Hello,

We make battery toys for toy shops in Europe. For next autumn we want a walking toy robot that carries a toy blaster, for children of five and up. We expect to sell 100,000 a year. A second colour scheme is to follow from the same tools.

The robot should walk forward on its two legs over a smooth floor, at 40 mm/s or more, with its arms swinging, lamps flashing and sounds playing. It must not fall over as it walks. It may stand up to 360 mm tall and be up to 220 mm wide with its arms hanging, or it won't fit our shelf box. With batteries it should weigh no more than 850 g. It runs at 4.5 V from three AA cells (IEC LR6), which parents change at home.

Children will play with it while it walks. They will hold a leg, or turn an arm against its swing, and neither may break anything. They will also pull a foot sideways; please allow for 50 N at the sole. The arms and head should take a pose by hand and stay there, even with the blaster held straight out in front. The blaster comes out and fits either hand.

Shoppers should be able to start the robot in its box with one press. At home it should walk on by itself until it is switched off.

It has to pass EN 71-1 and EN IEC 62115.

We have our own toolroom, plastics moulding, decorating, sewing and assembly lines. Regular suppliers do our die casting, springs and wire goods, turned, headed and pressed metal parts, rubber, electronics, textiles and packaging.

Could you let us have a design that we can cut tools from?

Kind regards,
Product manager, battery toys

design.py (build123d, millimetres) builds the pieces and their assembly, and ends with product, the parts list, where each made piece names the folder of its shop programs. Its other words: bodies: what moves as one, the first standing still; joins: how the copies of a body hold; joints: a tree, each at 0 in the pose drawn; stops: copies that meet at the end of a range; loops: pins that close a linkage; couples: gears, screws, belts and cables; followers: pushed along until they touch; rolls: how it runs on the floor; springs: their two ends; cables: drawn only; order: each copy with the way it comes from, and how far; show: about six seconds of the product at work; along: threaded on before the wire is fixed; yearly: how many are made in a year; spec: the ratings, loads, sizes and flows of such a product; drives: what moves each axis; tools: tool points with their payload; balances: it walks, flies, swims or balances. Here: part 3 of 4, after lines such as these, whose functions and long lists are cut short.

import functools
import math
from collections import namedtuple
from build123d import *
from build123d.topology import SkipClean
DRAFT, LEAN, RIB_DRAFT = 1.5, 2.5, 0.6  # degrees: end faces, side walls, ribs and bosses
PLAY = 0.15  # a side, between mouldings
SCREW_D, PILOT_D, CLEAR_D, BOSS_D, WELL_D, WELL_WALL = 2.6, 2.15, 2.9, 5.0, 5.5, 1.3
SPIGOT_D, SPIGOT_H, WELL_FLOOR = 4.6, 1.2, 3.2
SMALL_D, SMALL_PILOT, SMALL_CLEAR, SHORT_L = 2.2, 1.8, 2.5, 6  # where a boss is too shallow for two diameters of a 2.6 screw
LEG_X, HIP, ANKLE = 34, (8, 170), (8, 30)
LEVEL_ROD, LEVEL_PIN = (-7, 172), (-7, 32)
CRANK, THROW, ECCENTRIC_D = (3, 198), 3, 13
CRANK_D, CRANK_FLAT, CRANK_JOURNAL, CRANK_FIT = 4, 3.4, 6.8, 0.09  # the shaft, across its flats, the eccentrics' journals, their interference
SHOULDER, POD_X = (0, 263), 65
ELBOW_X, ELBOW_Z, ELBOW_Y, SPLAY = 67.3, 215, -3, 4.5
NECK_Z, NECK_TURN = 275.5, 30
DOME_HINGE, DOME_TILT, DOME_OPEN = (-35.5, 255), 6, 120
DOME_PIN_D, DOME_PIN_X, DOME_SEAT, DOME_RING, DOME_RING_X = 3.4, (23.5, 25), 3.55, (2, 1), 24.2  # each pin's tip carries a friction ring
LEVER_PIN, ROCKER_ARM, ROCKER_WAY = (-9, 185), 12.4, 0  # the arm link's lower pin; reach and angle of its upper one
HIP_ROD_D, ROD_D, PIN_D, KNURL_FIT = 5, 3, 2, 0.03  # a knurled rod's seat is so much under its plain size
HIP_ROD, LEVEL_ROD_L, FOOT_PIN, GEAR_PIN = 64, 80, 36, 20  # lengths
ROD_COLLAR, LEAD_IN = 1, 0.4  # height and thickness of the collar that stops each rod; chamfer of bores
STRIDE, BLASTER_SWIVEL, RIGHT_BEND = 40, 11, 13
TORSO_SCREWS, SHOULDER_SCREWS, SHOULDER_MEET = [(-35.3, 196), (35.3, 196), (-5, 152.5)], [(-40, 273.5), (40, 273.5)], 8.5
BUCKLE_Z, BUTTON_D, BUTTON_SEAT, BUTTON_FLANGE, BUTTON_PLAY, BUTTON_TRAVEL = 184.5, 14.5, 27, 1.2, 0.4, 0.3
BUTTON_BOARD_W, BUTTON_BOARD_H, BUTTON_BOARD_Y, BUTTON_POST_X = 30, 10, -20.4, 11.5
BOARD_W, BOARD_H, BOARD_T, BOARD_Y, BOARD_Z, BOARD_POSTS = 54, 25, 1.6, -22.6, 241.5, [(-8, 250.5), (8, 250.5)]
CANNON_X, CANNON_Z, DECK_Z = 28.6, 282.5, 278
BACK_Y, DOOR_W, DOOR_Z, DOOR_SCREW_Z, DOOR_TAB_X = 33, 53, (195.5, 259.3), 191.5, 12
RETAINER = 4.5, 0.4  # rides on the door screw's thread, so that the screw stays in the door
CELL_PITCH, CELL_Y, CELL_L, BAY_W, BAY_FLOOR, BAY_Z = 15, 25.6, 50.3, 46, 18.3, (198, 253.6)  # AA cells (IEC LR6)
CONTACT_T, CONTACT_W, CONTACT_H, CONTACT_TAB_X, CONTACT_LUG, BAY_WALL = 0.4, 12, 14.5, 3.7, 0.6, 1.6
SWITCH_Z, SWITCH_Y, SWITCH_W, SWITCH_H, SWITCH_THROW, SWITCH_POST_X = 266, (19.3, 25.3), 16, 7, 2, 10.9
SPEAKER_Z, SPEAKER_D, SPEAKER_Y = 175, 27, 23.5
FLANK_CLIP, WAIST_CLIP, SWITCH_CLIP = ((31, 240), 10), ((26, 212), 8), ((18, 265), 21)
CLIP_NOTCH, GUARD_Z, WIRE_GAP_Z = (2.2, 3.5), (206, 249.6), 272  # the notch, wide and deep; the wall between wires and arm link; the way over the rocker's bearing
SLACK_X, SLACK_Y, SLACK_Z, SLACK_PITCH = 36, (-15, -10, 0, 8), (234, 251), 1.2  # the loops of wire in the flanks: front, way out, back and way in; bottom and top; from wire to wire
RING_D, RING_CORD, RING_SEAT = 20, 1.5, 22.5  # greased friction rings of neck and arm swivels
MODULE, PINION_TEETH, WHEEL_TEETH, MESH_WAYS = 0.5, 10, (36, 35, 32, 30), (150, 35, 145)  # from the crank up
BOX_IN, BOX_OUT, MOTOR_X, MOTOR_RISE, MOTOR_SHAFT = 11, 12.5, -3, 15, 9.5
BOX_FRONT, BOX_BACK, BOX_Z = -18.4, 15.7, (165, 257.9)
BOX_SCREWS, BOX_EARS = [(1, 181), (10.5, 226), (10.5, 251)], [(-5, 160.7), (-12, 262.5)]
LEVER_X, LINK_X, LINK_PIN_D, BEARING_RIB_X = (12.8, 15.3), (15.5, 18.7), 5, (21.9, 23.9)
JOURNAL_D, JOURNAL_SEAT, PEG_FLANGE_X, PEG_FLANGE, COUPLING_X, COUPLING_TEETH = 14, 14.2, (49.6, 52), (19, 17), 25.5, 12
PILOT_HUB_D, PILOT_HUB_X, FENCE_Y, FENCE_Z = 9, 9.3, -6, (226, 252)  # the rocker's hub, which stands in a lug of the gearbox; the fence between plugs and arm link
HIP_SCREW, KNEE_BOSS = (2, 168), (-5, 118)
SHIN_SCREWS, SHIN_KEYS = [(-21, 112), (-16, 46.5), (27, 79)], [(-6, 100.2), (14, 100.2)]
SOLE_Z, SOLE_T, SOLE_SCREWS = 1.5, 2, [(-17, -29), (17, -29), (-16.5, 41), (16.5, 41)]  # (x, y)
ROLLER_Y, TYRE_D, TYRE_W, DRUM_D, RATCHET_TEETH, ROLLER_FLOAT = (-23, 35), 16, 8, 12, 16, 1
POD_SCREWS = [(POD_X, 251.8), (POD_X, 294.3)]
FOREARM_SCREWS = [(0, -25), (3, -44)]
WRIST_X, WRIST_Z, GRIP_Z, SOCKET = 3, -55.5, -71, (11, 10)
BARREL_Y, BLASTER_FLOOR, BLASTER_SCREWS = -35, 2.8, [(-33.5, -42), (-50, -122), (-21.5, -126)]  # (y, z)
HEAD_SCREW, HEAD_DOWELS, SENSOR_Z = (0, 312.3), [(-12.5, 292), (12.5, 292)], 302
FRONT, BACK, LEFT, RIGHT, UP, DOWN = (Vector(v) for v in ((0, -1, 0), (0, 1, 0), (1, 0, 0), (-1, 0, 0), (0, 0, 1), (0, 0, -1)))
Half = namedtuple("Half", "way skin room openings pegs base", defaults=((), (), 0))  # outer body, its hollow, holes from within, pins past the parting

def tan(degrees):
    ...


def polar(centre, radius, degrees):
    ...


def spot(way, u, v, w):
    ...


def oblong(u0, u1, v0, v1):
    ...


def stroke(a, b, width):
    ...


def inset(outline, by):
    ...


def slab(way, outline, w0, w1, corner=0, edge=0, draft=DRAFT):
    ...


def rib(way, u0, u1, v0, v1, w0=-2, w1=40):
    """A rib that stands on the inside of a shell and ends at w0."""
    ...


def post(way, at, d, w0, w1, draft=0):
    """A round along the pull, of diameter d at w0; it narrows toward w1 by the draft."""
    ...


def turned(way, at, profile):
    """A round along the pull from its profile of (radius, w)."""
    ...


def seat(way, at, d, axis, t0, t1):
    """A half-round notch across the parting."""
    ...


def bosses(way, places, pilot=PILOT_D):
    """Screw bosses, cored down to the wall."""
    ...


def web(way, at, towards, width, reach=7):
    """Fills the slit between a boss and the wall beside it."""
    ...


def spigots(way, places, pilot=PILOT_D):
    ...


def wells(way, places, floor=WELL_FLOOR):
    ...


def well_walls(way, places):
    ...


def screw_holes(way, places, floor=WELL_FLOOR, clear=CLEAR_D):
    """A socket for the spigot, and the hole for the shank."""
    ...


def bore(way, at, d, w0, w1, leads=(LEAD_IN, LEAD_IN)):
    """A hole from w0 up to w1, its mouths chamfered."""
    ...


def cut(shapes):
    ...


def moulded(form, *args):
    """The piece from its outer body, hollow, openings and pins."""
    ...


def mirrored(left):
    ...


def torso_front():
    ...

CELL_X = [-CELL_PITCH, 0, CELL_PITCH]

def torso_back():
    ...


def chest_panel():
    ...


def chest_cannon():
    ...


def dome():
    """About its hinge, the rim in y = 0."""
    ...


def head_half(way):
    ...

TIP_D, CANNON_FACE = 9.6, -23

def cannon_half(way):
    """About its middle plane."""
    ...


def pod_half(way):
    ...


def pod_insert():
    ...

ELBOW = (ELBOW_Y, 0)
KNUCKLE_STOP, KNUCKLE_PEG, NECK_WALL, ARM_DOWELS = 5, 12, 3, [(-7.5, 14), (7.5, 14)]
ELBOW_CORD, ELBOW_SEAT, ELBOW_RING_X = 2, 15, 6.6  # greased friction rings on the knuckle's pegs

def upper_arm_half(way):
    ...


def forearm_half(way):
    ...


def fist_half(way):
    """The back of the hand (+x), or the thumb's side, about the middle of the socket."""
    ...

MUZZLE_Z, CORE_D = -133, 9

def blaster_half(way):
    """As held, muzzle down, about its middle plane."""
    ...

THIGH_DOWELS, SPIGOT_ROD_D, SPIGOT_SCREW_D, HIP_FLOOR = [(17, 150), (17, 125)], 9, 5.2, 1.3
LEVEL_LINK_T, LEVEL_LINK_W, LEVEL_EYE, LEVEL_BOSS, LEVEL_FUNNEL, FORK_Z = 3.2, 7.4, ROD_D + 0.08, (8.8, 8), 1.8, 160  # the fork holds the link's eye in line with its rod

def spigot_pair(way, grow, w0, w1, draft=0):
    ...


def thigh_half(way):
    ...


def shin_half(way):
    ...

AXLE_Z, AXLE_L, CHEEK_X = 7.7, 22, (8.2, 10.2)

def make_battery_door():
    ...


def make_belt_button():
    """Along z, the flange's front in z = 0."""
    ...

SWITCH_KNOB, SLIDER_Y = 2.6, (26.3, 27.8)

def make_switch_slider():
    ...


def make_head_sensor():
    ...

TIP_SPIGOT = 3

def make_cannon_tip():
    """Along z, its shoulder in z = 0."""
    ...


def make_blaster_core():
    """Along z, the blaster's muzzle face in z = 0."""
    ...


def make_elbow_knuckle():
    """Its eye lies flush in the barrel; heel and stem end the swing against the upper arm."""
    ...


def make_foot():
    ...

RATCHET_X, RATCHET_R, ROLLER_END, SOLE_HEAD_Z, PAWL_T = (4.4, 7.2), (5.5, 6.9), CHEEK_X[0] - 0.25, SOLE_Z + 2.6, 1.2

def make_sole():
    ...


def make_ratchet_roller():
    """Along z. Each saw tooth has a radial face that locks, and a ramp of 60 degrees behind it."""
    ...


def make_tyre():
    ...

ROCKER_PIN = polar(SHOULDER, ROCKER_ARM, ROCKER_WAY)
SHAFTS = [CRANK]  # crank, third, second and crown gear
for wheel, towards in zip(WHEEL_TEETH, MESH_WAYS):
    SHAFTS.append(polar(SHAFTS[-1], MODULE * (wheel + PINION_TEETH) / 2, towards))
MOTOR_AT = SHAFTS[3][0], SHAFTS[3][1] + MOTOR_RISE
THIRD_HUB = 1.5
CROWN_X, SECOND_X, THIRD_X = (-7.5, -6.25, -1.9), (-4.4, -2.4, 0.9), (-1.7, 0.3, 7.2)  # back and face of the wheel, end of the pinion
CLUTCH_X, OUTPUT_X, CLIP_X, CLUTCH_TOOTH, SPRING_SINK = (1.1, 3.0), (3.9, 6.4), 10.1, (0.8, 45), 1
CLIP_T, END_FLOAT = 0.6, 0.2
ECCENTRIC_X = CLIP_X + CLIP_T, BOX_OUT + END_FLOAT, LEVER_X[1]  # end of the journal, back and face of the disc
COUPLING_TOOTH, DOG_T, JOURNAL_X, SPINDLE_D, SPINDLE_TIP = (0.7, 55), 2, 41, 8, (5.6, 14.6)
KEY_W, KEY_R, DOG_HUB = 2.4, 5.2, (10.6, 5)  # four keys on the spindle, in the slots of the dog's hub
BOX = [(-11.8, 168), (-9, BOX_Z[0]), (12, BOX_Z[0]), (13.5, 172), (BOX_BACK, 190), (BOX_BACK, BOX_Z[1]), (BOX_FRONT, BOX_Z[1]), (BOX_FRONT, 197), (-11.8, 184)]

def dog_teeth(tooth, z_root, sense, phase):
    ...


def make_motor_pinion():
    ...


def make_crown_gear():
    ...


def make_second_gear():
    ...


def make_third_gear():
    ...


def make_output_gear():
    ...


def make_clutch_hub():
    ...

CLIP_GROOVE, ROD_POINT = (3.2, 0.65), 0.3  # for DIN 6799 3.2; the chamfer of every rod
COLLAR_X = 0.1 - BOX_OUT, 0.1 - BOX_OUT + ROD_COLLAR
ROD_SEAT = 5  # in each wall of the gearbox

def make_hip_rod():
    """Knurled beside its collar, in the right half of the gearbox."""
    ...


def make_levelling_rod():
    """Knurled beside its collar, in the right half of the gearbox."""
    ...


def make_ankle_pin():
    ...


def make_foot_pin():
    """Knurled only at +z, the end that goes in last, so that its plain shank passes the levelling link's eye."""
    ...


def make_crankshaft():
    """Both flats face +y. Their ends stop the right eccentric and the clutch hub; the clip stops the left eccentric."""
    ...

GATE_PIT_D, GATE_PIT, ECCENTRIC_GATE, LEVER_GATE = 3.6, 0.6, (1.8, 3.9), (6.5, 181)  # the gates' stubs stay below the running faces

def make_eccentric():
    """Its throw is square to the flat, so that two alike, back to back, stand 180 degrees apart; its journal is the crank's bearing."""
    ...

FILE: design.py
def bar(a, b, width):
    """The outline of a bar with round ends about a and b."""
    way = math.degrees(math.atan2(b[1] - a[1], b[0] - a[0]))
    ends = [[polar(p, width / 2, way + turn + t) for t in (-90, 0, 90)] for p, turn in ((b, 0), (a, 180))]
    return Face(Wire([*(Edge.make_three_point_arc(*e) for e in ends), Edge.make_line(ends[0][2], ends[1][0]), Edge.make_line(ends[1][2], ends[0][0])]))


SLOT_WAY = math.degrees(math.atan2(CRANK[1] - HIP[1], CRANK[0] - HIP[0]))
PIN_END_X = LINK_X[1] + 0.2


def link_pin(way, at):
    return post(way, at, LINK_PIN_D + 0.03, LEVER_X[1] - 0.1, PIN_END_X, 0.55)


def lever_bores():
    """The rod's bore, cored from within; the screws' pilots, cored from without."""
    tip = LEG_X - HIP_FLOOR
    return [post(LEFT, HIP, HIP_ROD_D + 0.53, LEVER_X[0] - 1, tip + 0.5, 0.55)], [post(LEFT, HIP_SCREW, PILOT_D + 0.05, tip + 0.5, LEVER_X[0] + 1.5, 0.55), post(LEFT, LEVER_PIN, PILOT_D, PIN_END_X + 1, LEVER_X[0] - 1, 0.55)]


@functools.cache
def make_left_leg_lever():
    ends = [polar(CRANK, reach, SLOT_WAY) for reach in (-THROW - 0.3, THROW + 0.3)]
    with BuildPart() as lever:
        with BuildSketch(Plane.YZ.offset(LEVER_X[0])):
            add([bar(HIP, ends[0], 15), bar(*ends, ECCENTRIC_D + 6), bar(*(polar(p, 1.5, SLOT_WAY + 90) for p in ends), ECCENTRIC_D + 6), bar(polar(HIP, 12, SLOT_WAY), LEVER_PIN, 8)])
            with Locations(HIP):
                Circle(8.5)
            with Locations(HIP_SCREW):
                Circle(3.6)
            add(bar(*ends, ECCENTRIC_D + 0.2), mode=Mode.SUBTRACT)
        extrude(amount=LEVER_X[1] - LEVER_X[0])
        add([*spigot_pair(RIGHT, 0, HIP_FLOOR - LEG_X, 0.1 - LEVER_X[1], -RIB_DRAFT), link_pin(LEFT, LEVER_PIN)])
        cut([*(hole for holes in lever_bores() for hole in holes), post(LEFT, LEVER_GATE, GATE_PIT_D, LEVER_X[0], LEVER_X[0] + GATE_PIT, 10)])
    return lever.part.clean()


def make_right_leg_lever():
    return mirrored(make_left_leg_lever())


ARM_LINK_L = math.dist(LEVER_PIN, ROCKER_PIN)
LOBE_D, LOBE_AT = 11, 15.5  # the arm link's lobes, and how far each lies from its eye


def make_arm_link():
    """The lower lobe lies over the eccentric's face all through the turn; both ends are alike, so that the link goes in either way round."""
    eyes, thickness = [(0, 0), (ARM_LINK_L, 0)], LINK_X[1] - LINK_X[0]
    with BuildPart() as link:
        add([slab(UP, stroke(*eyes, 5), 0, thickness, draft=RIB_DRAFT), *[post(UP, p, 8.4, 0, thickness, RIB_DRAFT) for p in eyes]])
        add([post(UP, (x, 0), LOBE_D, 0, thickness, RIB_DRAFT) for x in (LOBE_AT, ARM_LINK_L - LOBE_AT)])
        cut([post(UP, p, LINK_PIN_D + 0.15, 0, thickness, -RIB_DRAFT) for p in eyes])
    return link.part.clean()


def make_levelling_link():
    """It is cranked round the knee's screw post; a funnel leads the rod into its upper eye."""
    path = [LEVEL_ROD, (-7, 152), (3.5, 128), (3.5, 92), (-7, 66), LEVEL_PIN]
    with BuildPart() as link:
        with BuildSketch(Plane.YZ):
            for a, b in zip(path, path[1:]):
                add(bar(a, b, LEVEL_LINK_W))
        extrude(amount=LEVEL_LINK_T / 2, both=True)
        d, half = LEVEL_BOSS[0], LEVEL_BOSS[1] / 2
        add([post(way, LEVEL_ROD, d, 0, half, 1) for way in (LEFT, RIGHT)])
        cut([bore(LEFT, LEVEL_ROD, LEVEL_EYE, -half, half, (LEVEL_FUNNEL, LEVEL_FUNNEL)), bore(LEFT, LEVEL_PIN, LEVEL_EYE, -LEVEL_LINK_T / 2, LEVEL_LINK_T / 2)])
    return link.part.clean()


def spindle(grow, z0, z1):
    """The shoulder peg's spindle, which narrows toward its end."""
    return post(UP, (0, 0), SPINDLE_D + grow - 2 * (JOURNAL_X - z1) * tan(0.55), z1, z0, 0.55)


def keys(grow, z0, reach):
    """Two crossed bars that narrow like the spindle, from the journal down to z0."""
    half = (KEY_W + grow) / 2
    return [slab(DOWN, o, -JOURNAL_X, -z0, draft=0.55) for o in (oblong(-reach, reach, -half, half), oblong(-half, half, -reach, reach))]


def peg_hollow():
    return turned(UP, (0, 0), [(0, 18), (1.35, 18), (1.6, JOURNAL_X + 2), (5, JOURNAL_X + 2), (5.15, PEG_FLANGE_X[1] + 1), (0, PEG_FLANGE_X[1] + 1)])


PEG_END = PILOT_HUB_X - 0.1

def make_shoulder_peg():
    """Along z, from the robot's middle."""
    (wide, high), (tip_d, step) = PEG_FLANGE, SPINDLE_TIP
    with BuildPart() as peg:
        add([slab(UP, oblong(-wide / 2, wide / 2, -high / 2, high / 2), *PEG_FLANGE_X, 1, draft=0), post(UP, (0, 0), JOURNAL_D + 0.1, PEG_FLANGE_X[0], JOURNAL_X, 0.55)])
        add([spindle(0, step, JOURNAL_X), post(UP, (0, 0), tip_d, step, PEG_END, 0.55), *keys(0, DOG_X + DOG_T + 1.2, KEY_R)])
        cut([peg_hollow(), post(UP, (0, 0), PILOT_D + 0.05, PEG_END - 1, PEG_END + SHORT_L + 1, 0.55)])
    return peg.part.clean()


def rocker_bore():
    (tip_d, step) = SPINDLE_TIP
    return [spindle(0.2, step - 0.2, COUPLING_X + 2), post(UP, (0, 0), tip_d + 0.2, step, PILOT_HUB_X - 1, 0.55)]


def make_shoulder_rocker():
    """Along z, its arm along x."""
    with BuildPart() as rocker:
        with BuildSketch(Plane.XY.offset(LEVER_X[0])):
            Circle(JOURNAL_D / 2 + 0.8)
            add(bar((0, 0), (ROCKER_ARM, 0), 7.6))
        extrude(amount=LEVER_X[1] - LEVER_X[0])
        add([post(UP, (0, 0), JOURNAL_D + 0.15, LEVER_X[1], COUPLING_X, 0.55), link_pin(UP, (ROCKER_ARM, 0)), *dog_teeth(COUPLING_TOOTH, COUPLING_X, 1, 0.5)])
        add(post(UP, (0, 0), PILOT_HUB_D, LEVER_X[0], PILOT_HUB_X, 1))
        add([slab(UP, stroke(polar((0, 0), 5, a), polar((0, 0), 8.8, a), 2.2), LEVER_X[0], BEARING_RIB_X[0] - 0.35, draft=RIB_DRAFT) for a in (145, 180, 215)])  # a pull on the arm goes through these lugs into the bearing rib
        cut([*rocker_bore(), post(UP, (ROCKER_ARM, 0), PILOT_D, PIN_END_X + 1, LEVER_X[0] - 1, 0.55)])
    return rocker.part.clean()


DOG_X = COUPLING_X + COUPLING_TOOTH[0] + 0.1


def make_coupling_dog():
    with BuildPart() as dog:
        add([post(UP, (0, 0), JOURNAL_D, DOG_X, DOG_X + DOG_T), post(UP, (0, 0), DOG_HUB[0], DOG_X + DOG_T, DOG_X + DOG_T + DOG_HUB[1], 1), *dog_teeth(COUPLING_TOOTH, DOG_X, -1, 0)])
        cut([spindle(0.2, DOG_X - 2, JOURNAL_X), *keys(0.12, DOG_X + DOG_T, JOURNAL_D / 2)])
    return dog.part.clean()


EAR_T, RODS = WELL_FLOOR, ((HIP, HIP_ROD_D), (LEVEL_ROD, ROD_D))


@functools.cache
def gearbox_half(way):
    """About its parting, which runs through the motor's axis."""
    way = Vector(way)
    left, (y, z) = way == LEFT, MOTOR_AT

    def w(x):
        return (x - MOTOR_X) * way.X

    outer, inner, pin_end = (w(x * way.X) for x in (BOX_OUT, BOX_IN, GEAR_PIN / 2 + 0.1))
    top, lug = BOX_Z[1], [(-7.6, BOX_Z[1]), (7.6, BOX_Z[1]), (6.6, SHOULDER[1] + 6.6), (-6.6, SHOULDER[1] + 6.6)]
    stops = (THIRD_X[2], SECOND_X[2], CROWN_X[2]) if left else (THIRD_X[0] - THIRD_HUB, CROWN_X[0], CROWN_X[0] + 0.15)
    crank_seat = w((ECCENTRIC_X[0] + 0.25) * way.X)
    thrust_pad = post(way, polar(SHAFTS[2], 2.6, MESH_WAYS[2] + 180), 2.6, w(SECOND_X[0]) + END_FLOAT, 20, -RIB_DRAFT)  # reaches past the crown gear to the second gear
    with BuildPart() as skin:
        add([slab(way, BOX, 0, outer, 1.5, draft=0.8), *[slab(way, oblong(a, a + EAR_T, *span), 0, 4.2, draft=0.6) for (a, b), span in zip(BOX_EARS, ((BOX_EARS[0][1] - 3.7, 166), (257, BOX_EARS[1][1] + 3.7)))]])
        add([slab(way, oblong(-8.6, 9.6, top - 1, top + 0.5), 0, outer, draft=0.8), slab(way, lug, 0, outer, [0, 0, 6, 6], draft=0.8)])  # the lug that holds the rocker until the shells close
        add(slab(way, oblong(FENCE_Y - 0.7, FENCE_Y + 0.7, *FENCE_Z), outer - 0.5, w((BEARING_RIB_X[0] - 0.7) * way.X), draft=0.6))
        if not left:
            cut(wells(way, BOX_SCREWS) + [post(way, p, d + 2 * ROD_COLLAR + 0.3, w(COLLAR_X[1]), outer + 1) for p, d in RODS])
    with BuildPart() as room:  # the hollow, with its ribs and bosses
        add(slab(way, inset(BOX, 1.5), -1, inner, 1, draft=0.8))
        cut([*(bosses if left else well_walls)(way, BOX_SCREWS), *[post(way, p, 4.3, w(x) + END_FLOAT, 20, -RIB_DRAFT) for p, x in zip(SHAFTS[1:], stops)],
             *[post(way, p, d + 5, outer - ROD_SEAT, 20, -RIB_DRAFT) for p, d in RODS], post(way, CRANK, CRANK_JOURNAL + 4, crank_seat, 20, -RIB_DRAFT), *([] if left else [thrust_pad]),
             *[web(way, p, 0, 3.8 if left else 6.4) for p in BOX_SCREWS[1:]], rib(way, BOX_FRONT + 0.4, 7.5, z - 1.5, z - 0.15), *[rib(way, BOX_FRONT + 0.4, 3, h, h + 1.2, 7.6) for h in (z + 7, z + 18)]])  # bosses, and the motor's cradle
    openings = [*[post(way, p, PIN_D, pin_end, 0, -0.55) for p in SHAFTS[1:]], *[post(way, p, PIN_D + 1.1, w(x), w(x) + 0.7, 40) for p, x in zip(SHAFTS[1:], stops)],  # the pins' seats and their lead-ins
                *[bore(way, p, d + (PLAY if left else -KNURL_FIT), outer - ROD_SEAT, outer + 1, (LEAD_IN, 0)) for p, d in RODS], post(way, CRANK, CRANK_JOURNAL + 0.15, crank_seat - 1, outer + 1),
                slab(way, oblong(-8.2, 8.8, top + 0.1, top + 14), -1, w((PILOT_HUB_X + 0.2) * way.X), draft=0.6), post(way, SHOULDER, PILOT_HUB_D + 0.6, -1, outer + 1),
                seat(way, (y, z), 6.2, UP, -2.5, 0.5), seat(way, (y, z), 10.2, UP, 24, 28), slab(way, oblong(y + 4, y + 9.5, z + 24, z + 28), -1, 2.5),
                *[seat(way, p, d, BACK, -0.5, deep) for p in BOX_EARS for d, deep in ((CLEAR_D, EAR_T + 0.5), (SPIGOT_D + PLAY, SPIGOT_H + 0.1))]]
    return Half(way, skin.part, room.part, openings + ([] if left else screw_holes(way, BOX_SCREWS)), spigots(way, BOX_SCREWS) if left else ())


# ---------------------------------------------------------------- electrics and springs
def board(width, height, holes):
    with BuildPart() as laminate:
        with BuildSketch():
            Rectangle(width, height)
            with Locations(*holes):
                Circle(CLEAR_D / 2, mode=Mode.SUBTRACT)
        extrude(amount=BOARD_T)
    return laminate.part


# Both boards carry their parts on the upper face: the main board's looks back, the button board's forward. Only the chest lamp stands on the other face.
MAIN_HOLES, BUTTON_HOLES = [(-x, z - BOARD_Z) for x, z in BOARD_POSTS], [(-BUTTON_POST_X, 0), (BUTTON_POST_X, 0)]
SOCKET_X, SOCKET_ROWS, SOCKET_H = 21, (-8, 0, 8), {"PH": 6, "XH": 7, "ZH": 4.5, "PicoBlade": 4.2}  # JST and Molex
BUTTON_WIRE_X, BUTTON_WIRE_Z = 6.8, (-1.6, 1.6)


def make_main_board():
    return board(BOARD_W, BOARD_H, MAIN_HOLES)


def make_button_board():
    return board(BUTTON_BOARD_W, BUTTON_BOARD_H, BUTTON_HOLES)


def tabbed(width, tab_x, tab_length):
    left, right = tab_x - TAB_W / 2, tab_x + TAB_W / 2
    return [(-width / 2, 0), (left, 0), (left, -tab_length), (right, -tab_length), (right, 0), (width / 2, 0), (width / 2, CONTACT_H), (-width / 2, CONTACT_H)]


CONTACT_R, TAB_W, TAB_STRAIGHT, TAB_BEND, TAB_LEG = 0.3, 2.6, BAY_WALL - 0.2, 0.3, 2
DOUBLE_CONTACT = tabbed(CELL_PITCH + CONTACT_W, 0, TAB_STRAIGHT + math.pi / 2 * (TAB_BEND + CONTACT_T / 2) + TAB_LEG)
SINGLE_CONTACT = tabbed(CONTACT_W, CONTACT_TAB_X, 3.7)  # the wire on its tab keeps it in


def contact(outline):
    with BuildPart() as plate:
        with BuildSketch() as blank:
            Polygon(*outline, align=None)
            fillet(blank.vertices(), CONTACT_R)
        extrude(amount=CONTACT_T)
    return plate.part


def make_double_contact():
    """Its tab is folded over behind the bay's floor."""
    centre = (-TAB_STRAIGHT, CONTACT_T + TAB_BEND)
    with BuildPart() as plate:
        add(contact(DOUBLE_CONTACT))
        split(bisect_by=Plane.XZ.offset(TAB_STRAIGHT), keep=Keep.BOTTOM)
        with BuildSketch(Plane.YZ):
            with Locations(centre):
                Circle(TAB_BEND + CONTACT_T)
                Circle(TAB_BEND, mode=Mode.SUBTRACT)
                Rectangle(1, 1, align=(Align.MAX, Align.MAX), mode=Mode.INTERSECT)
            with Locations((centre[0] - TAB_BEND, centre[1])):
                Rectangle(CONTACT_T, TAB_LEG, align=(Align.MAX, Align.MIN))
        extrude(amount=TAB_W / 2, both=True)
    return plate.part.clean()


def make_single_contact():
    return contact(SINGLE_CONTACT)


Coil = namedtuple("Coil", "wire outer coils free fitted")
CELL_SPRING = Coil(0.45, 4.6, 4, 7.5, round(BAY_Z[1] - BAY_Z[0] - 2 * CONTACT_T - CELL_L, 1))
CLUTCH_SPRING = Coil(0.6, 5.6, 3, 7.2, round(CLIP_X - OUTPUT_X[1] + SPRING_SINK, 1))
SHOULDER_SPRING = Coil(1, 13, 3, 23.5, round(JOURNAL_X - DOG_X - DOG_T, 1))


def coil(spring):
    with BuildPart() as tube:
        with BuildSketch():
            Circle(spring.outer / 2)
            Circle(spring.outer / 2 - spring.wire, mode=Mode.SUBTRACT)
        extrude(amount=spring.fitted)
    return tube.part


def make_cell_spring():
    return coil(CELL_SPRING)


def make_clutch_spring():
    return coil(CLUTCH_SPRING)


def make_shoulder_spring():
    return coil(SHOULDER_SPRING)


# ---------------------------------------------------------------- bought parts
def round_part(profile):
    with BuildPart() as part:
        with BuildSketch(Plane.XZ):
            Polygon(*profile, align=None)
        revolve(axis=Axis.Z)
    return part.part


def tapping_screw(d, length, head):
    top = head[-1][1]
    with BuildPart() as screw:
        add(round_part([(0, -length), (0.095 * d, -length), (d / 2, 0.8 * d - length), (d / 2, 0), *head, (0, top)]))
        with BuildSketch(Plane.XY.offset(top)):
            Rectangle(d, 0.6)
            Rectangle(0.6, d)
        extrude(amount=-0.46 * d, mode=Mode.SUBTRACT)
    return screw.part.clean()


def make_screw():
    return tapping_screw(SCREW_D, 8, [(2.45, 0), (2.45, 1.25), (1.65, 2.16)])


def make_small_screw():
    return tapping_screw(SMALL_D, SHORT_L, [(2.1, 0), (2.1, 1.06), (1.4, 1.83)])


def make_washer_screw():
    return tapping_screw(SCREW_D, SHORT_L, [(4.5, 0), (4.5, 0.6), (2.45, 0.6), (2.45, 1.25), (1.65, 2.16)])


def make_retaining_washer():
    d, thickness = RETAINER
    return round_part(oblong(SCREW_D / 2, d / 2, 0, thickness))


def make_pin(d, length):
    """ISO 2338."""
    return round_part([(0, 0), (0.4 * d, 0), (d / 2, d / 10), (d / 2, length - d / 10), (0.4 * d, length), (0, length)])


def make_friction_ring(bore, cord):
    with BuildPart() as o_ring:
        Torus((bore + cord) / 2, cord / 2)
    return o_ring.part


def make_clip():
    """DIN 6799 3.2."""
    with BuildPart() as clip:
        with BuildSketch():
            Circle(3.5)
            Circle(CLIP_GROOVE[0] / 2, mode=Mode.SUBTRACT)
            Polygon((0, -1.35), (1.2, -1.35), (3.5, -1.6), (3.5, 1.6), (1.2, 1.35), (0, 1.35), align=None, mode=Mode.SUBTRACT)
        extrude(amount=CLIP_T)
    return clip.part


def make_cell():
    """AA, IEC LR6; its plus pole is up."""
    return round_part([(0, 0), (6.75, 0), (7.15, 0.5), (7.15, 48.6), (6.75, 49.1), (2.55, 49.1), (2.55, CELL_L), (0, CELL_L)])


def make_led(d):
    top = {3: 5.16, 5: 8.6}[d]
    with BuildPart() as led:
        add([post(UP, (0, 0), d + 0.8, 0, 1), post(UP, (0, 0), d, 1, top - d / 2)])
        with Locations((0, 0, top - d / 2)):
            Sphere(d / 2, arc_size1=0, align=(Align.CENTER, Align.CENTER, Align.MIN))
        with Locations((-1.25, 0, -2), (1.25, 0, -2)):
            Box(0.5, 0.5, 4)
    return led.part.clean()


FUSE_X, FUSE_PITCH, FUSE_LEAD, FUSE_ENDS = CELL_PITCH + CONTACT_TAB_X + 0.8, 5, 0.5, (16, 13.5)  # the lower lead lies on the minus contact's tab


def make_battery_fuse():
    """A radial disc; the lower lead's axis is z = 0."""
    with BuildPart() as fuse:
        add(post(LEFT, (7.5, FUSE_PITCH / 2), 7.4, -1.5, 1.5))
        add([post(BACK, (0, z), FUSE_LEAD, 8, end) for z, end in zip((0, FUSE_PITCH), FUSE_ENDS)])
    return fuse.part.clean()


def make_motor_can():
    """Size 130; its front face is z = 0."""
    with BuildPart() as can:
        with BuildSketch():
            Circle(10)
            Rectangle(20, 15, mode=Mode.INTERSECT)
        extrude(amount=-25)
        add([post(UP, (0, 0), 6, 0, 1.6), post(UP, (0, 0), 10, -27, -25)])
        with Locations((7.3, -1.3, -26), (7.3, 1.3, -26)):
            Box(1.5, 0.4, 2)  # solder tags
        cut(turned(UP, (0, 0), [(0, -26.2), (1.03, -26.2), (1.03, -22), (6.5, -22), (6.5, -2), (1.03, -2), (1.03, 2), (0, 2)]))
    return can.part.clean()


def make_motor_rotor():
    return round_part([(0, -26), (1, -26), (1, -21.8), (2.5, -21.8), (2.5, -17), (6.2, -17), (6.2, -5), (2, -5), (2, -2.2), (1, -2.2), (1, MOTOR_SHAFT - 0.2), (0.8, MOTOR_SHAFT), (0, MOTOR_SHAFT)])


def make_speaker():
    """Its rim's face is z = 0."""
    return round_part([(0, -1.2), (4, -1.5), (11.5, -0.3), (11.5, 0), (SPEAKER_D / 2, 0), (SPEAKER_D / 2, -1.8), (8, -3), (7, -3), (7, -5), (0, -5)])


def make_slide_switch():
    front, back = SWITCH_Y
    with BuildPart() as switch:
        add([slab(BACK, oblong(-SWITCH_W / 2, SWITCH_W / 2, -SWITCH_H / 2, SWITCH_H / 2), front, back, draft=0), *[slab(BACK, oblong(x - 0.4, x + 0.4, z - 0.2, z + 0.2), front - 3, front, draft=0) for x in (-4, -2, 2, 4) for z in (-1.25, 1.25)]])
        cut(slab(BACK, oblong(-SWITCH_KNOB / 2 - SWITCH_THROW, SWITCH_KNOB / 2 + SWITCH_THROW, -0.95, 0.95), back - 3, back + 1, draft=0))
    return switch.part.clean()


def make_slide_switch_knob():
    with BuildPart() as knob:
        add(slab(BACK, oblong(-SWITCH_KNOB / 2, SWITCH_KNOB / 2, -0.9, 0.9), SWITCH_Y[1] - 2.95, 28.5, draft=0))
    return knob.part


def make_tactile_switch():
    with BuildPart() as switch:
        Box(6, 6, 3.5, align=(Align.CENTER, Align.CENTER, Align.MIN))
        cut(post(UP, (0, 0), 3.6, 1.5, 4))
    return switch.part


def make_tactile_plunger():
    return round_part(oblong(0, 1.75, 1.5 + BUTTON_TRAVEL, 5))


# ---------------------------------------------------------------- the shells as pieces
def make_torso_front():
    return moulded(torso_front)


def make_torso_back():
    return moulded(torso_back)


def make_chest_dome():
    return moulded(dome)


def make_chest_cannon():
    return moulded(chest_cannon)


def make_head_front():
    return moulded(head_half, FRONT)


def make_head_back():
    return moulded(head_half, BACK)


def make_cannon_left_half():
    return moulded(cannon_half, LEFT)


def make_cannon_right_half():
    return moulded(cannon_half, RIGHT)


def make_pod_insert():
    return moulded(pod_insert)


def make_upper_arm_left_half():
    return moulded(upper_arm_half, LEFT)


def make_upper_arm_right_half():
    return moulded(upper_arm_half, RIGHT)


def make_blaster_left_half():
    return moulded(blaster_half, LEFT)


def make_blaster_right_half():
    return moulded(blaster_half, RIGHT)


def make_gearbox_left_half():
    return moulded(gearbox_half, LEFT)


def make_gearbox_right_half():
    return moulded(gearbox_half, RIGHT)


def make_left_chest_panel():
    return moulded(chest_panel)


def make_right_chest_panel():
    return mirrored(make_left_chest_panel())


def make_left_pod_front():
    return moulded(pod_half, FRONT)


def make_right_pod_front():
    return mirrored(make_left_pod_front())


def make_left_pod_back():
    return moulded(pod_half, BACK)


def make_right_pod_back():
    return mirrored(make_left_pod_back())


def make_left_forearm_front():
    return moulded(forearm_half, FRONT)


def make_right_forearm_front():
    return mirrored(make_left_forearm_front())


def make_left_forearm_back():
    return moulded(forearm_half, BACK)


def make_right_forearm_back():
    return mirrored(make_left_forearm_back())


def make_left_fist_outer():
    return moulded(fist_half, LEFT)


def make_right_fist_outer():
    return mirrored(make_left_fist_outer())


def make_left_fist_inner():
    return moulded(fist_half, RIGHT)


def make_right_fist_inner():
    return mirrored(make_left_fist_inner())


def make_left_thigh_outer():
    return moulded(thigh_half, LEFT)


def make_right_thigh_outer():
    return mirrored(make_left_thigh_outer())


def make_left_thigh_inner():
    return moulded(thigh_half, RIGHT)


def make_right_thigh_inner():
    return mirrored(make_left_thigh_inner())


def make_left_shin_outer():
    return moulded(shin_half, LEFT)


def make_right_shin_outer():
    return mirrored(make_left_shin_outer())


def make_left_shin_inner():
    return moulded(shin_half, RIGHT)


def make_right_shin_inner():
    return mirrored(make_left_shin_inner())


# ---------------------------------------------------------------- the pose
def about(centre, degrees):
    """A turn about the cross axis through (y, z)."""
    return Pos(0, *centre) * Rot(degrees, 0, 0) * Pos(0, -centre[0], -centre[1])


def along(way, at, w=0, turn=0):
    """The place of a piece whose z points that way."""
    return Location(Plane(spot(way, *at, w), x_dir=BACK if way.X else RIGHT if way == BACK else LEFT, z_dir=way)) * Rot(0, 0, turn * (way.X or 1))


def heading(a, b):
    return math.degrees(math.atan2(b[1] - a[1], b[0] - a[0]))


def swung(point, centre, degrees):
    return polar(centre, math.dist(centre, point), heading(centre, point) + degrees)


class Side:
    """Where one side's leg and arm stand."""

    def __init__(self, name, n, out, crank, swivel, bend):
        self.name, self.n, self.out, self.sign, self.crank, self.swivel, self.bend = name, n, out, out.X, SLOT_WAY + crank, swivel, bend
        self.eccentric = polar(CRANK, THROW, self.crank)
        self.hip = heading(HIP, self.eccentric) - SLOT_WAY
        self.ankle, self.lever_pin, self.level_pin = swung(ANKLE, HIP, self.hip), swung(LEVER_PIN, HIP, self.hip), swung(LEVEL_PIN, LEVEL_ROD, self.hip)
        reach = math.dist(SHOULDER, self.lever_pin)
        self.rocker = heading(SHOULDER, self.lever_pin) + math.degrees(math.acos((ROCKER_ARM ** 2 + reach ** 2 - ARM_LINK_L ** 2) / (2 * ROCKER_ARM * reach)))
        self.rocker_pin, self.swing = polar(SHOULDER, ROCKER_ARM, self.rocker), self.rocker - ROCKER_WAY
        self.lever, self.leg, self.link = about(HIP, self.hip), *(about(p, self.hip) * Pos(out * LEG_X) for p in (HIP, LEVEL_ROD))
        self.foot = Pos(self.sign * LEG_X, self.ankle[0] - ANKLE[0], self.ankle[1] - ANKLE[1])
        self.rollers = [self.foot * along(LEFT, (y, AXLE_Z)) for y in ROLLER_Y]
        self.pod = about(SHOULDER, self.swing)
        self.upper = self.pod * Pos(self.sign * ELBOW_X, 0, ELBOW_Z) * Rot(0, -self.sign * SPLAY, 0) * Rot(0, 0, self.sign * swivel)
        self.lower = self.upper * about(ELBOW, -bend)


SIDES = L, R = Side("Left", 1, LEFT, STRIDE, BLASTER_SWIVEL, 0), Side("Right", 2, RIGHT, STRIDE + 180, 0, RIGHT_BEND)
GEAR_TURNS = [L.crank]  # so that the teeth mesh, from the crank up
for wheel, towards in zip(WHEEL_TEETH, MESH_WAYS):
    GEAR_TURNS.append(towards + 180 - (180 - (towards - GEAR_TURNS[-1]) * wheel % 360) / PINION_TEETH)
PINION_TURN = 180 - (180 + (90 - GEAR_TURNS[3]) * WHEEL_TEETH[3] % 360) / PINION_TEETH
MOTOR_PLACE = Pos(MOTOR_X, *MOTOR_AT) * Rot(180, 0, -90)
SWIVEL_RING_Z, NECK_RING_Z, CANNON_LAMP = 24.3, NECK_Z - 1.5, -CANNON_FACE - TIP_SPIGOT - 1
CELL_FOOT, CELL_HEAD = BAY_Z[0] + CONTACT_T, BAY_Z[1] - CONTACT_T
FUSE_Z = CELL_FOOT + FUSE_LEAD / 2
SPRING_FEET = CELL_FOOT, CELL_HEAD - CELL_SPRING.fitted, CELL_FOOT

if __name__ == "__main__":
    screw, short_screw, washer_screw, cell, large_ring, small_ring = make_screw(), make_small_screw(), make_washer_screw(), make_cell(), make_friction_ring(RING_D, RING_CORD), make_friction_ring(KNUCKLE_PEG, ELBOW_CORD)
    gear_pin, axle, ankle_pin, foot_pin, cell_spring = make_pin(PIN_D, GEAR_PIN), make_pin(PIN_D, AXLE_L), make_ankle_pin(), make_foot_pin(), make_cell_spring()
    double_contact, single_contact = make_double_contact(), make_single_contact()
    assembly = Compound(children=[
        Location() * make_torso_front(),  # Torso front-1
        Location() * make_torso_back(),  # Torso back-1
        *[along(BACK, p, WELL_FLOOR) * screw for p in TORSO_SCREWS],  # Torso screw
        *[along(BACK, p, SHOULDER_MEET + 2) * screw for p in SHOULDER_SCREWS],  # Shoulder screw
        Location() * make_left_chest_panel(),  # Left chest panel-1
        Location() * make_right_chest_panel(),  # Right chest panel-1
        Location() * make_chest_cannon(),  # Chest cannon-1
        Pos(0, *DOME_HINGE) * Rot(DOME_TILT, 0, 0) * make_chest_dome(),  # Chest dome-1
        *[along(s.out, DOME_HINGE, DOME_RING_X) * make_friction_ring(*DOME_RING) for s in SIDES],  # Dome ring
        Location() * make_head_front(),  # Head front-1
        Location() * make_head_back(),  # Head back-1
        Location() * make_head_sensor(),  # Head sensor-1
        along(BACK, HEAD_SCREW, WELL_FLOOR) * screw,  # Head screw-1
        Pos(0, 0, NECK_RING_Z) * large_ring,  # Neck ring-1
        *[Pos(s.out * CANNON_X) * make_cannon_left_half() for s in SIDES],  # Cannon left half
        *[Pos(s.out * CANNON_X) * make_cannon_right_half() for s in SIDES],  # Cannon right half
        *[along(FRONT, (s.sign * CANNON_X, CANNON_Z), -CANNON_FACE) * make_cannon_tip() for s in SIDES],  # Cannon tip
        *[along(FRONT, (s.sign * CANNON_X, CANNON_Z), CANNON_LAMP) * make_led(3) for s in SIDES],  # Cannon lamp

        along(BACK, (0, DOOR_SCREW_Z), BACK_Y - RETAINER[1] - 0.15) * make_retaining_washer(),  # Door screw retainer-1
        Location() * make_battery_door(),  # Battery door-1
        along(BACK, (0, DOOR_SCREW_Z), BACK_Y + 1.9) * screw,  # Door screw-1
        Pos(CELL_X[0], CELL_Y, CELL_HEAD - CELL_L) * cell,  # Cell-1
        Pos(CELL_X[1], CELL_Y, CELL_FOOT + CELL_L) * Rot(180, 0, 0) * cell,  # Cell-2
        Pos(CELL_X[2], CELL_Y, CELL_HEAD - CELL_L) * cell,  # Cell-3
        *[Pos(x, CELL_Y, z) * cell_spring for x, z in zip(CELL_X, SPRING_FEET)],  # Cell spring
        Pos(-CELL_PITCH / 2, BAY_FLOOR, BAY_Z[0]) * double_contact,  # Double contact-1
        Pos(CELL_PITCH / 2, BAY_FLOOR, BAY_Z[1]) * Rot(0, 180, 0) * double_contact,  # Double contact-2
        Pos(CELL_PITCH, BAY_FLOOR, BAY_Z[0]) * single_contact,  # Single contact-1
        Pos(-CELL_PITCH, BAY_FLOOR, BAY_Z[1]) * Rot(0, 180, 0) * single_contact,  # Single contact-2
        Pos(FUSE_X, 0, FUSE_Z) * make_battery_fuse(),  # Battery fuse-1
        Pos(0, 0, SWITCH_Z) * make_slide_switch(),  # Slide switch-1
        Pos(0, 0, SWITCH_Z) * make_slide_switch_knob(),  # Slide switch knob-1
        Pos(0, 0, SWITCH_Z) * make_switch_slider(),  # Switch slider-1
        *[along(FRONT, (s.sign * SWITCH_POST_X, SWITCH_Z), -SWITCH_Y[0]) * washer_screw for s in SIDES],  # Switch screw
        along(BACK, (0, SPEAKER_Z), SPEAKER_Y) * make_speaker(),  # Speaker-1
        along(BACK, (0, BOARD_Z), BOARD_Y) * make_main_board(),  # Main board-1
        *[along(BACK, p, BOARD_Y + BOARD_T) * screw for p in BOARD_POSTS],  # Board screw
        along(FRONT, (0, BUCKLE_Z), BUTTON_SEAT) * make_belt_button(),  # Belt button-1
        along(FRONT, (0, BUCKLE_Z), -BUTTON_BOARD_Y - BOARD_T) * make_button_board(),  # Button board-1
        along(FRONT, (0, BUCKLE_Z), -BUTTON_BOARD_Y) * make_tactile_switch(),  # Tactile switch-1
        along(FRONT, (0, BUCKLE_Z), -BUTTON_BOARD_Y) * make_tactile_plunger(),  # Tactile switch plunger-1
        *[along(BACK, (s.sign * BUTTON_POST_X, BUCKLE_Z), BUTTON_BOARD_Y + BOARD_T) * short_screw for s in SIDES],  # Button board screw

        Pos(MOTOR_X, 0, 0) * make_gearbox_left_half(),  # Gearbox left half-1
        Pos(MOTOR_X, 0, 0) * make_gearbox_right_half(),  # Gearbox right half-1
        *[along(RIGHT, p, WELL_FLOOR - MOTOR_X) * screw for p in BOX_SCREWS],  # Gearbox screw
        *[along(BACK, (MOTOR_X, z), y + EAR_T) * screw for y, z in BOX_EARS],  # Ear screw
        MOTOR_PLACE * make_motor_can(),  # Motor can-1
        MOTOR_PLACE * make_motor_rotor(),  # Motor rotor-1
        Pos(MOTOR_X, MOTOR_AT[0], MOTOR_AT[1] - MOTOR_SHAFT) * Rot(0, 0, PINION_TURN) * make_motor_pinion(),  # Motor pinion-1
        along(LEFT, SHAFTS[3], 0, GEAR_TURNS[3]) * make_crown_gear(),  # Crown gear-1
        along(LEFT, SHAFTS[2], 0, GEAR_TURNS[2]) * make_second_gear(),  # Second gear-1
        along(LEFT, SHAFTS[1], 0, GEAR_TURNS[1]) * make_third_gear(),  # Third gear-1
        *[along(LEFT, p, -GEAR_PIN / 2) * gear_pin for p in SHAFTS[1:]],  # Gear pin
        along(LEFT, CRANK, 0, L.crank) * make_output_gear(),  # Output gear-1
        along(LEFT, CRANK, 0, L.crank) * make_clutch_hub(),  # Clutch hub-1
        along(LEFT, CRANK, OUTPUT_X[1] - SPRING_SINK) * make_clutch_spring(),  # Clutch spring-1
        along(LEFT, CRANK, CLIP_X, L.crank + 90) * make_clip(),  # Clutch clip-1
        along(LEFT, CRANK, 0, L.crank) * make_crankshaft(),  # Crankshaft-1
        *[along(s.out, CRANK, 0, s.crank) * make_eccentric() for s in SIDES],  # Eccentric
        along(LEFT, HIP) * make_hip_rod(),  # Hip rod-1
        along(LEFT, LEVEL_ROD) * make_levelling_rod(),  # Levelling rod-1

        L.lever * make_left_leg_lever(),  # Left leg lever-1
        R.lever * make_right_leg_lever(),  # Right leg lever-1
        L.leg * make_left_thigh_outer(),  # Left thigh outer-1
        L.leg * make_left_thigh_inner(),  # Left thigh inner-1
        R.leg * make_right_thigh_outer(),  # Right thigh outer-1
        R.leg * make_right_thigh_inner(),  # Right thigh inner-1
        L.leg * make_left_shin_outer(),  # Left shin outer-1
        L.leg * make_left_shin_inner(),  # Left shin inner-1
        R.leg * make_right_shin_outer(),  # Right shin outer-1
        R.leg * make_right_shin_inner(),  # Right shin inner-1
        *[s.leg * along(s.out, HIP_SCREW, HIP_FLOOR) * screw for s in SIDES],  # Hip screw
        *[s.leg * along(-s.out, KNEE_BOSS, WELL_FLOOR) * screw for s in SIDES],  # Knee screw
        *[s.leg * along(-s.out, p, WELL_FLOOR) * screw for s in SIDES for p in SHIN_SCREWS],  # Shin screw
        *[s.leg * along(LEFT, ANKLE) * ankle_pin for s in SIDES],  # Ankle pin
        *[s.link * make_levelling_link() for s in SIDES],  # Levelling link
        *[s.foot * make_foot() for s in SIDES],  # Foot
        *[s.foot * along(LEFT, LEVEL_PIN) * foot_pin for s in SIDES],  # Foot pin
        *[s.foot * make_sole() for s in SIDES],  # Sole
        *[s.foot * along(DOWN, p, -SOLE_HEAD_Z) * screw for s in SIDES for p in SOLE_SCREWS],  # Sole screw
        *[place * make_ratchet_roller() for s in SIDES for place in s.rollers],  # Ratchet roller
        *[place * make_tyre() for s in SIDES for place in s.rollers],  # Tyre
        *[place * Pos(0, 0, -AXLE_L / 2) * axle for s in SIDES for place in s.rollers],  # Roller axle

        *[along(s.out, s.lever_pin, LINK_X[0], heading(s.lever_pin, s.rocker_pin)) * make_arm_link() for s in SIDES],  # Arm link
        *[along(s.out, s.lever_pin, PIN_END_X) * washer_screw for s in SIDES],  # Lever screw
        *[along(s.out, s.rocker_pin, PIN_END_X) * washer_screw for s in SIDES],  # Rocker screw
        *[along(s.out, SHOULDER, 0, s.rocker) * make_shoulder_rocker() for s in SIDES],  # Shoulder rocker
        *[along(s.out, SHOULDER, 0, s.swing) * make_coupling_dog() for s in SIDES],  # Coupling dog
        *[along(s.out, SHOULDER, DOG_X + DOG_T) * make_shoulder_spring() for s in SIDES],  # Shoulder spring
        *[along(s.out, SHOULDER, 0, s.swing) * make_shoulder_peg() for s in SIDES],  # Shoulder peg
        *[along(-s.out, SHOULDER, -PEG_END) * washer_screw for s in SIDES],  # Peg screw
        L.pod * make_left_pod_front(),  # Left pod front-1
        L.pod * make_left_pod_back(),  # Left pod back-1
        R.pod * make_right_pod_front(),  # Right pod front-1
        R.pod * make_right_pod_back(),  # Right pod back-1
        *[s.pod * Pos((s.sign - 1) * POD_X, 0, 0) * make_pod_insert() for s in SIDES],  # Pod insert
        *[s.pod * along(BACK, (s.sign * x, z), WELL_FLOOR) * screw for s in SIDES for x, z in POD_SCREWS],  # Pod screw
        *[s.upper * make_upper_arm_left_half() for s in SIDES],  # Upper arm left half
        *[s.upper * make_upper_arm_right_half() for s in SIDES],  # Upper arm right half
        *[s.upper * Pos(0, 0, SWIVEL_RING_Z) * large_ring for s in SIDES],  # Swivel ring
        *[s.lower * make_elbow_knuckle() for s in SIDES],  # Elbow knuckle
        *[s.lower * along(way, ELBOW, ELBOW_RING_X) * small_ring for s in SIDES for way in (LEFT, RIGHT)],  # Elbow ring
        L.lower * make_left_forearm_front(),  # Left forearm front-1
        L.lower * make_left_forearm_back(),  # Left forearm back-1
        R.lower * make_right_forearm_front(),  # Right forearm front-1
        R.lower * make_right_forearm_back(),  # Right forearm back-1
        *[s.lower * along(BACK, (s.sign * x, z), WELL_FLOOR) * screw for s in SIDES for x, z in FOREARM_SCREWS],  # Forearm screw
        L.lower * make_left_fist_outer(),  # Left fist outer-1
        L.lower * make_left_fist_inner(),  # Left fist inner-1
        R.lower * make_right_fist_outer(),  # Right fist outer-1
        R.lower * make_right_fist_inner(),  # Right fist inner-1
        L.lower * make_blaster_left_half(),  # Blaster left half-1
        L.lower * make_blaster_right_half(),  # Blaster right half-1
        L.lower * Pos(0, BARREL_Y, MUZZLE_Z) * make_blaster_core(),  # Blaster core-1
        *[L.lower * along(LEFT, p, BLASTER_FLOOR) * short_screw for p in BLASTER_SCREWS],  # Blaster screw
    ])


# ---------------------------------------------------------------- the product
def made(material, finish, *names, **more):
    return {name: {"folder": name.lower().replace(" ", "_"), "material": material, "finish": finish, **more} for name in names}


def bought(what, *names, **more):
    return {name: {"bought": what, **more} for name in names}


def handed(*names):
    return [f"{s.name} {name}" for name in names for s in SIDES]


def copies(name, count, n=1):
    """The nth set of so many copies."""
    return [f"{name}-{(n - 1) * count + k + 1}" for k in range(count)]


def ones(*names, n=1):
    return [f"{name}-{n}" for name in names]


def point(place, at=(0, 0, 0)):
    return [round(c, 3) for c in (place * Pos(*at)).position]


def toward(place, way):
    return [round(c, 5) for c in (place * Pos(*way)).position - place.position]


def hinge(name, on, moves, at, axis=LEFT, **more):
    return {"name": name, "type": "hinge", "on": on, "moves": moves, "at": list(at), "axis": list(axis), **more}


def slide(name, on, moves, at, axis, **more):
    return {**hinge(name, on, moves, at, axis, **more), "type": "slide"}


def put(what, way=None, travel=30, **more):
    return {"put": [what] if isinstance(what, str) else what, **({"from": list(way), "travel": travel} if way else {}), **more}


def group(name, *steps):
    return {"group": name, "steps": list(steps)}


def wire(colour, *corners, radius=3.5):
    """26 AWG, from corner to corner inside the torso, with its bends rounded."""
    corners = [Vector(p) for p in corners]
    ways = [(b - a).normalized() for a, b in zip(corners, corners[1:])]
    through = [(corners[0], ways[0])]
    for corner, before, after in zip(corners[1:], ways, ways[1:]):
        trim = max(radius * tan(before.get_angle(after) / 2), 1.5)
        through += [(corner - before * trim, before), (corner + after * trim, after)]
    return {"d": 1, "finish": f"{colour} plastic", "through": [["torso", [round(c, 2) for c in p], [round(c, 3) for c in way]] for p, way in through + [(corners[-1], ways[-1])]]}


def to_socket(x, row, series, turn=-10.5):
    """The last corner of a wire that is plugged into the main board, in front of the gearbox's fence, and its end."""
    top, z = BOARD_Y + BOARD_T + SOCKET_H[series], BOARD_Z + SOCKET_ROWS[row]
    return (x, turn, z), (x, top, z)


def in_clip(clip, way, k=0, layer=0, run=4):
    """Two corners of an upright wire, below and above its place in a clip's notch."""
    (x, z), w0 = clip
    return [(x + k * 0.5, way.Y * (w0 + CLIP_NOTCH[1] - 0.6 - 1.1 * layer), z + dz) for dz in (-run, run)]


def from_switch(pin, k, layer=0):
    """From a pin of the switch, under its screw, up through the clip and out over the rocker's bearing into the flank."""
    (x, z), (low, high) = pin, in_clip(SWITCH_CLIP, BACK, k, layer, 6.5)
    y = SWITCH_Y[0] - 3
    return [(x, y + 0.1, z), (x + 1.5, y - (2.3 if z > SWITCH_Z else 0), low[2] + 1 + k / 2), (10, 21 + k / 2, low[2] + k / 2), low, (high[0], 21.5 + k * 0.55, WIRE_GAP_Z), (FLANK_CLIP[0][0] - 2 + k / 2, 21.5 + k * 0.55, WIRE_GAP_Z)]


def slack(place, way, socket_x, row):
    """From the flank's clip, up or down, through a full loop to a PH socket: the back shell lifts far enough to plug the wire in."""
    (front, out, back, entry), (first, second) = SLACK_Y, SLACK_Z if way == DOWN else SLACK_Z[::-1]
    aside = place * SLACK_PITCH
    loop = [(entry + aside / 2, first), (front, first), (front, second), (back, second), (back, BOARD_Z), (out - aside, BOARD_Z)]
    return [*[(SLACK_X + aside, y, z) for y, z in loop], *to_socket(socket_x, row, "PH", out - aside)]


def on_right(corners):
    return [(-x, y, z) for x, y, z in corners]


def side_of_product(s):
    """What one side adds to the product's lists."""
    n, side, inward = s.n, s.name.lower(), -s.out

    def own(*names):
        return [f"{s.name} {name}-1" for name in names]

    def shared(*names):
        return ones(*names, n=n)

    leg, foot, link, rod, rocker, dog, pod, upper, lower = (f"{side} {name}" for name in ("leg", "foot", "levelling link", "arm link", "rocker", "dog", "pod", "upper arm", "forearm"))
    (dog_piece, rocker_piece, knuckle, sole, foot_piece), (half, other_half) = shared("Coupling dog", "Shoulder rocker", "Elbow knuckle", "Sole", "Foot"), shared("Upper arm left half", "Upper arm right half")
    rollers = [(f"{side} {end} roller", place, ones("Ratchet roller", "Tyre", "Roller axle", n=2 * n - 1 + k)) for k, (end, place) in enumerate(zip(("front", "rear"), s.rollers))]
    rings, raised_arm = copies("Elbow ring", 2, n), {f"{side} shoulder": 90}
    across, behind, pod_behind = toward(s.upper, LEFT), toward(s.lower, BACK), toward(s.pod, BACK)
    return {
        "bodies": {
            leg: own("leg lever", "thigh outer", "thigh inner", "shin outer", "shin inner") + shared("Hip screw", "Knee screw", "Ankle pin", "Lever screw") + copies("Shin screw", 3, n),
            foot: shared("Foot", "Sole", "Foot pin") + copies("Sole screw", 4, n), link: shared("Levelling link"), **{name: parts for name, _, parts in rollers},
            rod: shared("Arm link"), rocker: shared("Shoulder rocker", "Rocker screw"), dog: [dog_piece],
            pod: own("pod front", "pod back") + shared("Pod insert", "Shoulder peg", "Peg screw", "Shoulder spring") + copies("Pod screw", 2, n),
            upper: [half, other_half, *shared("Swivel ring")], lower: own("forearm front", "forearm back", "fist outer", "fist inner") + [knuckle, *rings] + copies("Forearm screw", 2, n)},
        "joins": [
            [*own("chest panel"), "Torso front-1", "glue"], [*shared("Cannon left half", "Cannon right half"), "glue"], [*shared("Cannon tip", "Cannon left half"), "glue"], [*shared("Cannon lamp", "Cannon tip"), "glue"],
            *[[cannon, "Torso front-1", "glue"] for cannon in shared("Cannon left half", "Cannon right half")],
            [*shared("Eccentric"), "Crankshaft-1", "press"], [*shared("Foot pin"), foot_piece, "press"], *[[part, parts[0], "press"] for _, _, parts in rollers for part in parts[1:]],
            [*shared("Pod insert"), *own("pod front"), "glue"], [half, other_half, "glue"], [*own("fist outer", "fist inner"), "glue"]],
        "joints": [
            hinge(f"{side} hip", "torso", leg, (s.sign * LEVER_X[1], *HIP)), hinge(f"{side} ankle", leg, foot, (s.sign * LEG_X, *s.ankle)), hinge(link, "torso", link, (s.sign * LEG_X, *LEVEL_ROD)),
            *[{**slide(name, foot, name, point(place), FRONT, range={"slide": [0, ROLLER_FLOAT]}), "type": "turn-slide", "about": list(LEFT)} for name, place, _ in rollers],
            hinge(rod, leg, rod, (s.sign * LINK_X[0], *s.lever_pin)), hinge(rocker, "torso", rocker, (s.sign * BEARING_RIB_X[0], *SHOULDER)),
            hinge(f"{side} shoulder", rocker, pod, (s.sign * BEARING_RIB_X[0], *SHOULDER), RIGHT, holds_by=[dog_piece, rocker_piece]),  # a greased detent, every 30 degrees; it slips at 0.12 to 0.15 N m, and at 0.3 if it runs dry
            slide(dog, pod, dog, (s.sign * DOG_X, *SHOULDER), s.out, range=[0, COUPLING_TOOTH[0] + 0.1]),
            hinge(f"{side} swivel", pod, upper, point(s.upper, (0, 0, SWIVEL_RING_Z)), toward(s.upper, UP * s.sign), range=[-90 - s.swivel, 90 - s.swivel], after=raised_arm, holds_by=[*shared("Swivel ring"), *own("pod front")]),
            hinge(f"{side} elbow", upper, lower, point(s.upper, (0, *ELBOW)), toward(s.upper, RIGHT), range=[-s.bend, 90 - s.bend], holds_by=[rings[0], half])],
        "stops": [
            *[{"joint": f"{side} elbow", "at": at - s.bend, "between": [knuckle, half]} for at in (0, 90)]],
        "loops": [
            {"between": [leg, "crank"], "type": "slot", "at": [s.sign * sum(LEVER_X) / 2, *s.eccentric], "axis": list(LEFT), "along": [0, *polar((0, 0), 1, SLOT_WAY + s.hip)]},
            {"between": [link, foot], "at": [s.sign * LEG_X, *s.level_pin], "axis": list(LEFT)}, {"between": [rod, rocker], "at": [s.sign * sum(LINK_X) / 2, *s.rocker_pin], "axis": list(LEFT)}],
        "wheels": [[f"{name}.turn", parts[1]] for name, _, parts in rollers],
        "followers": [{"joint": dog, "between": [dog_piece, rocker_piece], "toward": -1}],
        "springs": [{"copy": f"Shoulder spring-{n}", "from": [pod, [s.sign * JOURNAL_X, *SHOULDER]], "to": [dog, [s.sign * (DOG_X + DOG_T), *SHOULDER]]}],
        "tools": [{"on": own("fist outer")[0], "at": point(s.lower, (0, 0, GRIP_Z)), "payload_kg": 0.025}],
        "order": [
            *[group(name, put(parts[0]), put(parts[1], RIGHT, 14), put(parts[2], RIGHT, 22)) for name, _, parts in rollers],
            group(f"{side} sole", put(sole), *[put(f"@{name}", UP, 20) for name, _, _ in rollers]),
            group(foot, put(foot_piece), put(shared("Levelling link"), UP, 15), put(shared("Foot pin"), LEFT, 42), put(f"@{side} sole", DOWN, 20), put(copies("Sole screw", 4, n), DOWN, 14)),
            group(leg, put(own("shin outer")), put(own("thigh outer"), inward, 20), put(shared("Ankle pin"), inward, 35), put(f"@{foot}", inward, 62), put(own("thigh inner"), inward, 20), put(shared("Knee screw"), inward, 25),
                  put(own("shin inner"), inward, 35), put(copies("Shin screw", 3, n), inward, 32)),
            group(rocker, put(rocker_piece), put(shared("Arm link"), s.out, 14), put(shared("Rocker screw"), s.out, 14)),
            group(f"{side} shoulder", put(shared("Shoulder peg")), *[put(name, inward, 36) for name in (*shared("Shoulder spring"), dog_piece, f"@{rocker}")], put(shared("Peg screw"), inward, 8)),
            group(f"{side} cannon tip", put(shared("Cannon tip")), put(shared("Cannon lamp"), BACK, 8)),
            group(f"{side} cannon", put(shared("Cannon right half")), put(f"@{side} cannon tip", LEFT, 10), put(shared("Cannon left half"), LEFT, 10)),
            group(f"{side} knuckle", put(knuckle), put(rings[0], across, 8), put(rings[1], -Vector(across), 8)),
            group(upper, put(other_half), put(f"@{side} knuckle", across, 16), put(half, across, 16), put(shared("Swivel ring"), toward(s.upper, UP), 8)),
            group(f"{side} fist", put(own("fist inner")), put(own("fist outer"), toward(s.lower, s.out), 8)),
            group(lower, put(own("forearm front")), put(f"@{upper}", behind), put(f"@{side} fist", behind, 35), put(own("forearm back"), behind, 35), put(copies("Forearm screw", 2, n), behind, 25)),
            group(pod, put(own("pod front")), put(shared("Pod insert"), toward(s.pod, FRONT), 10))],
        "gear": [put(shared("Eccentric"), s.out, 8), put(own("leg lever"), s.out, 32), put(f"@{side} shoulder", s.out, 45), put(shared("Lever screw"), s.out, 8), put(f"@{leg}", s.out, 40), put(shared("Hip screw"), s.out, 30)],
        "arm": [put(f"@{pod}", -Vector(pod_behind)), put(f"@{lower}", pod_behind, 45), put(own("pod back"), pod_behind, 35), put(copies("Pod screw", 2, n), pod_behind, 35)]}


PARTS = [side_of_product(s) for s in SIDES]


def each_side(key):
    return [entry for part in PARTS for entry in part[key]]


RED, BLACK, SILVER, CHAMPAGNE, ORANGE, WHITE = "#a80f1a plastic", "black plastic", "#c6c8ca plastic", "#cdb595 plastic", "#f8690a plastic", "white plastic"
GEARS = "third gear", "second gear", "crown gear"

product = {
    "name": "Walking toy robot with blaster",
    "yearly": 100000,
    "pieces": {
        **made("ABS", RED, "Torso front", "Torso back", "Head front", "Head back", "Battery door", *handed("pod front", "pod back", "forearm front", "forearm back", "shin outer", "shin inner")),
        **made("ABS", BLACK, "Upper arm left half", "Upper arm right half", "Elbow knuckle", "Foot", "Sole", "Switch slider", *handed("fist outer", "fist inner", "thigh outer", "thigh inner")),
        **made("ABS", SILVER, "Pod insert", "Blaster left half", "Blaster right half", "Head sensor", "Belt button"),
        **made("ABS", CHAMPAGNE, *handed("chest panel")),
        **made("ABS", ORANGE, "Cannon left half", "Cannon right half"),
        **made("PC", "#7a1a20 clear, smoky red", "Chest dome"),
        **made("PC", "#8c1018 translucent plastic", "Chest cannon", "Cannon tip", "Blaster core"),
        **made("ABS", WHITE, "Gearbox left half", "Gearbox right half"),
        **made("acetal (POM)", WHITE, "Motor pinion", "Crown gear", "Second gear", "Third gear", "Output gear", "Clutch hub", "Eccentric", "Arm link", "Ratchet roller", "Coupling dog"),
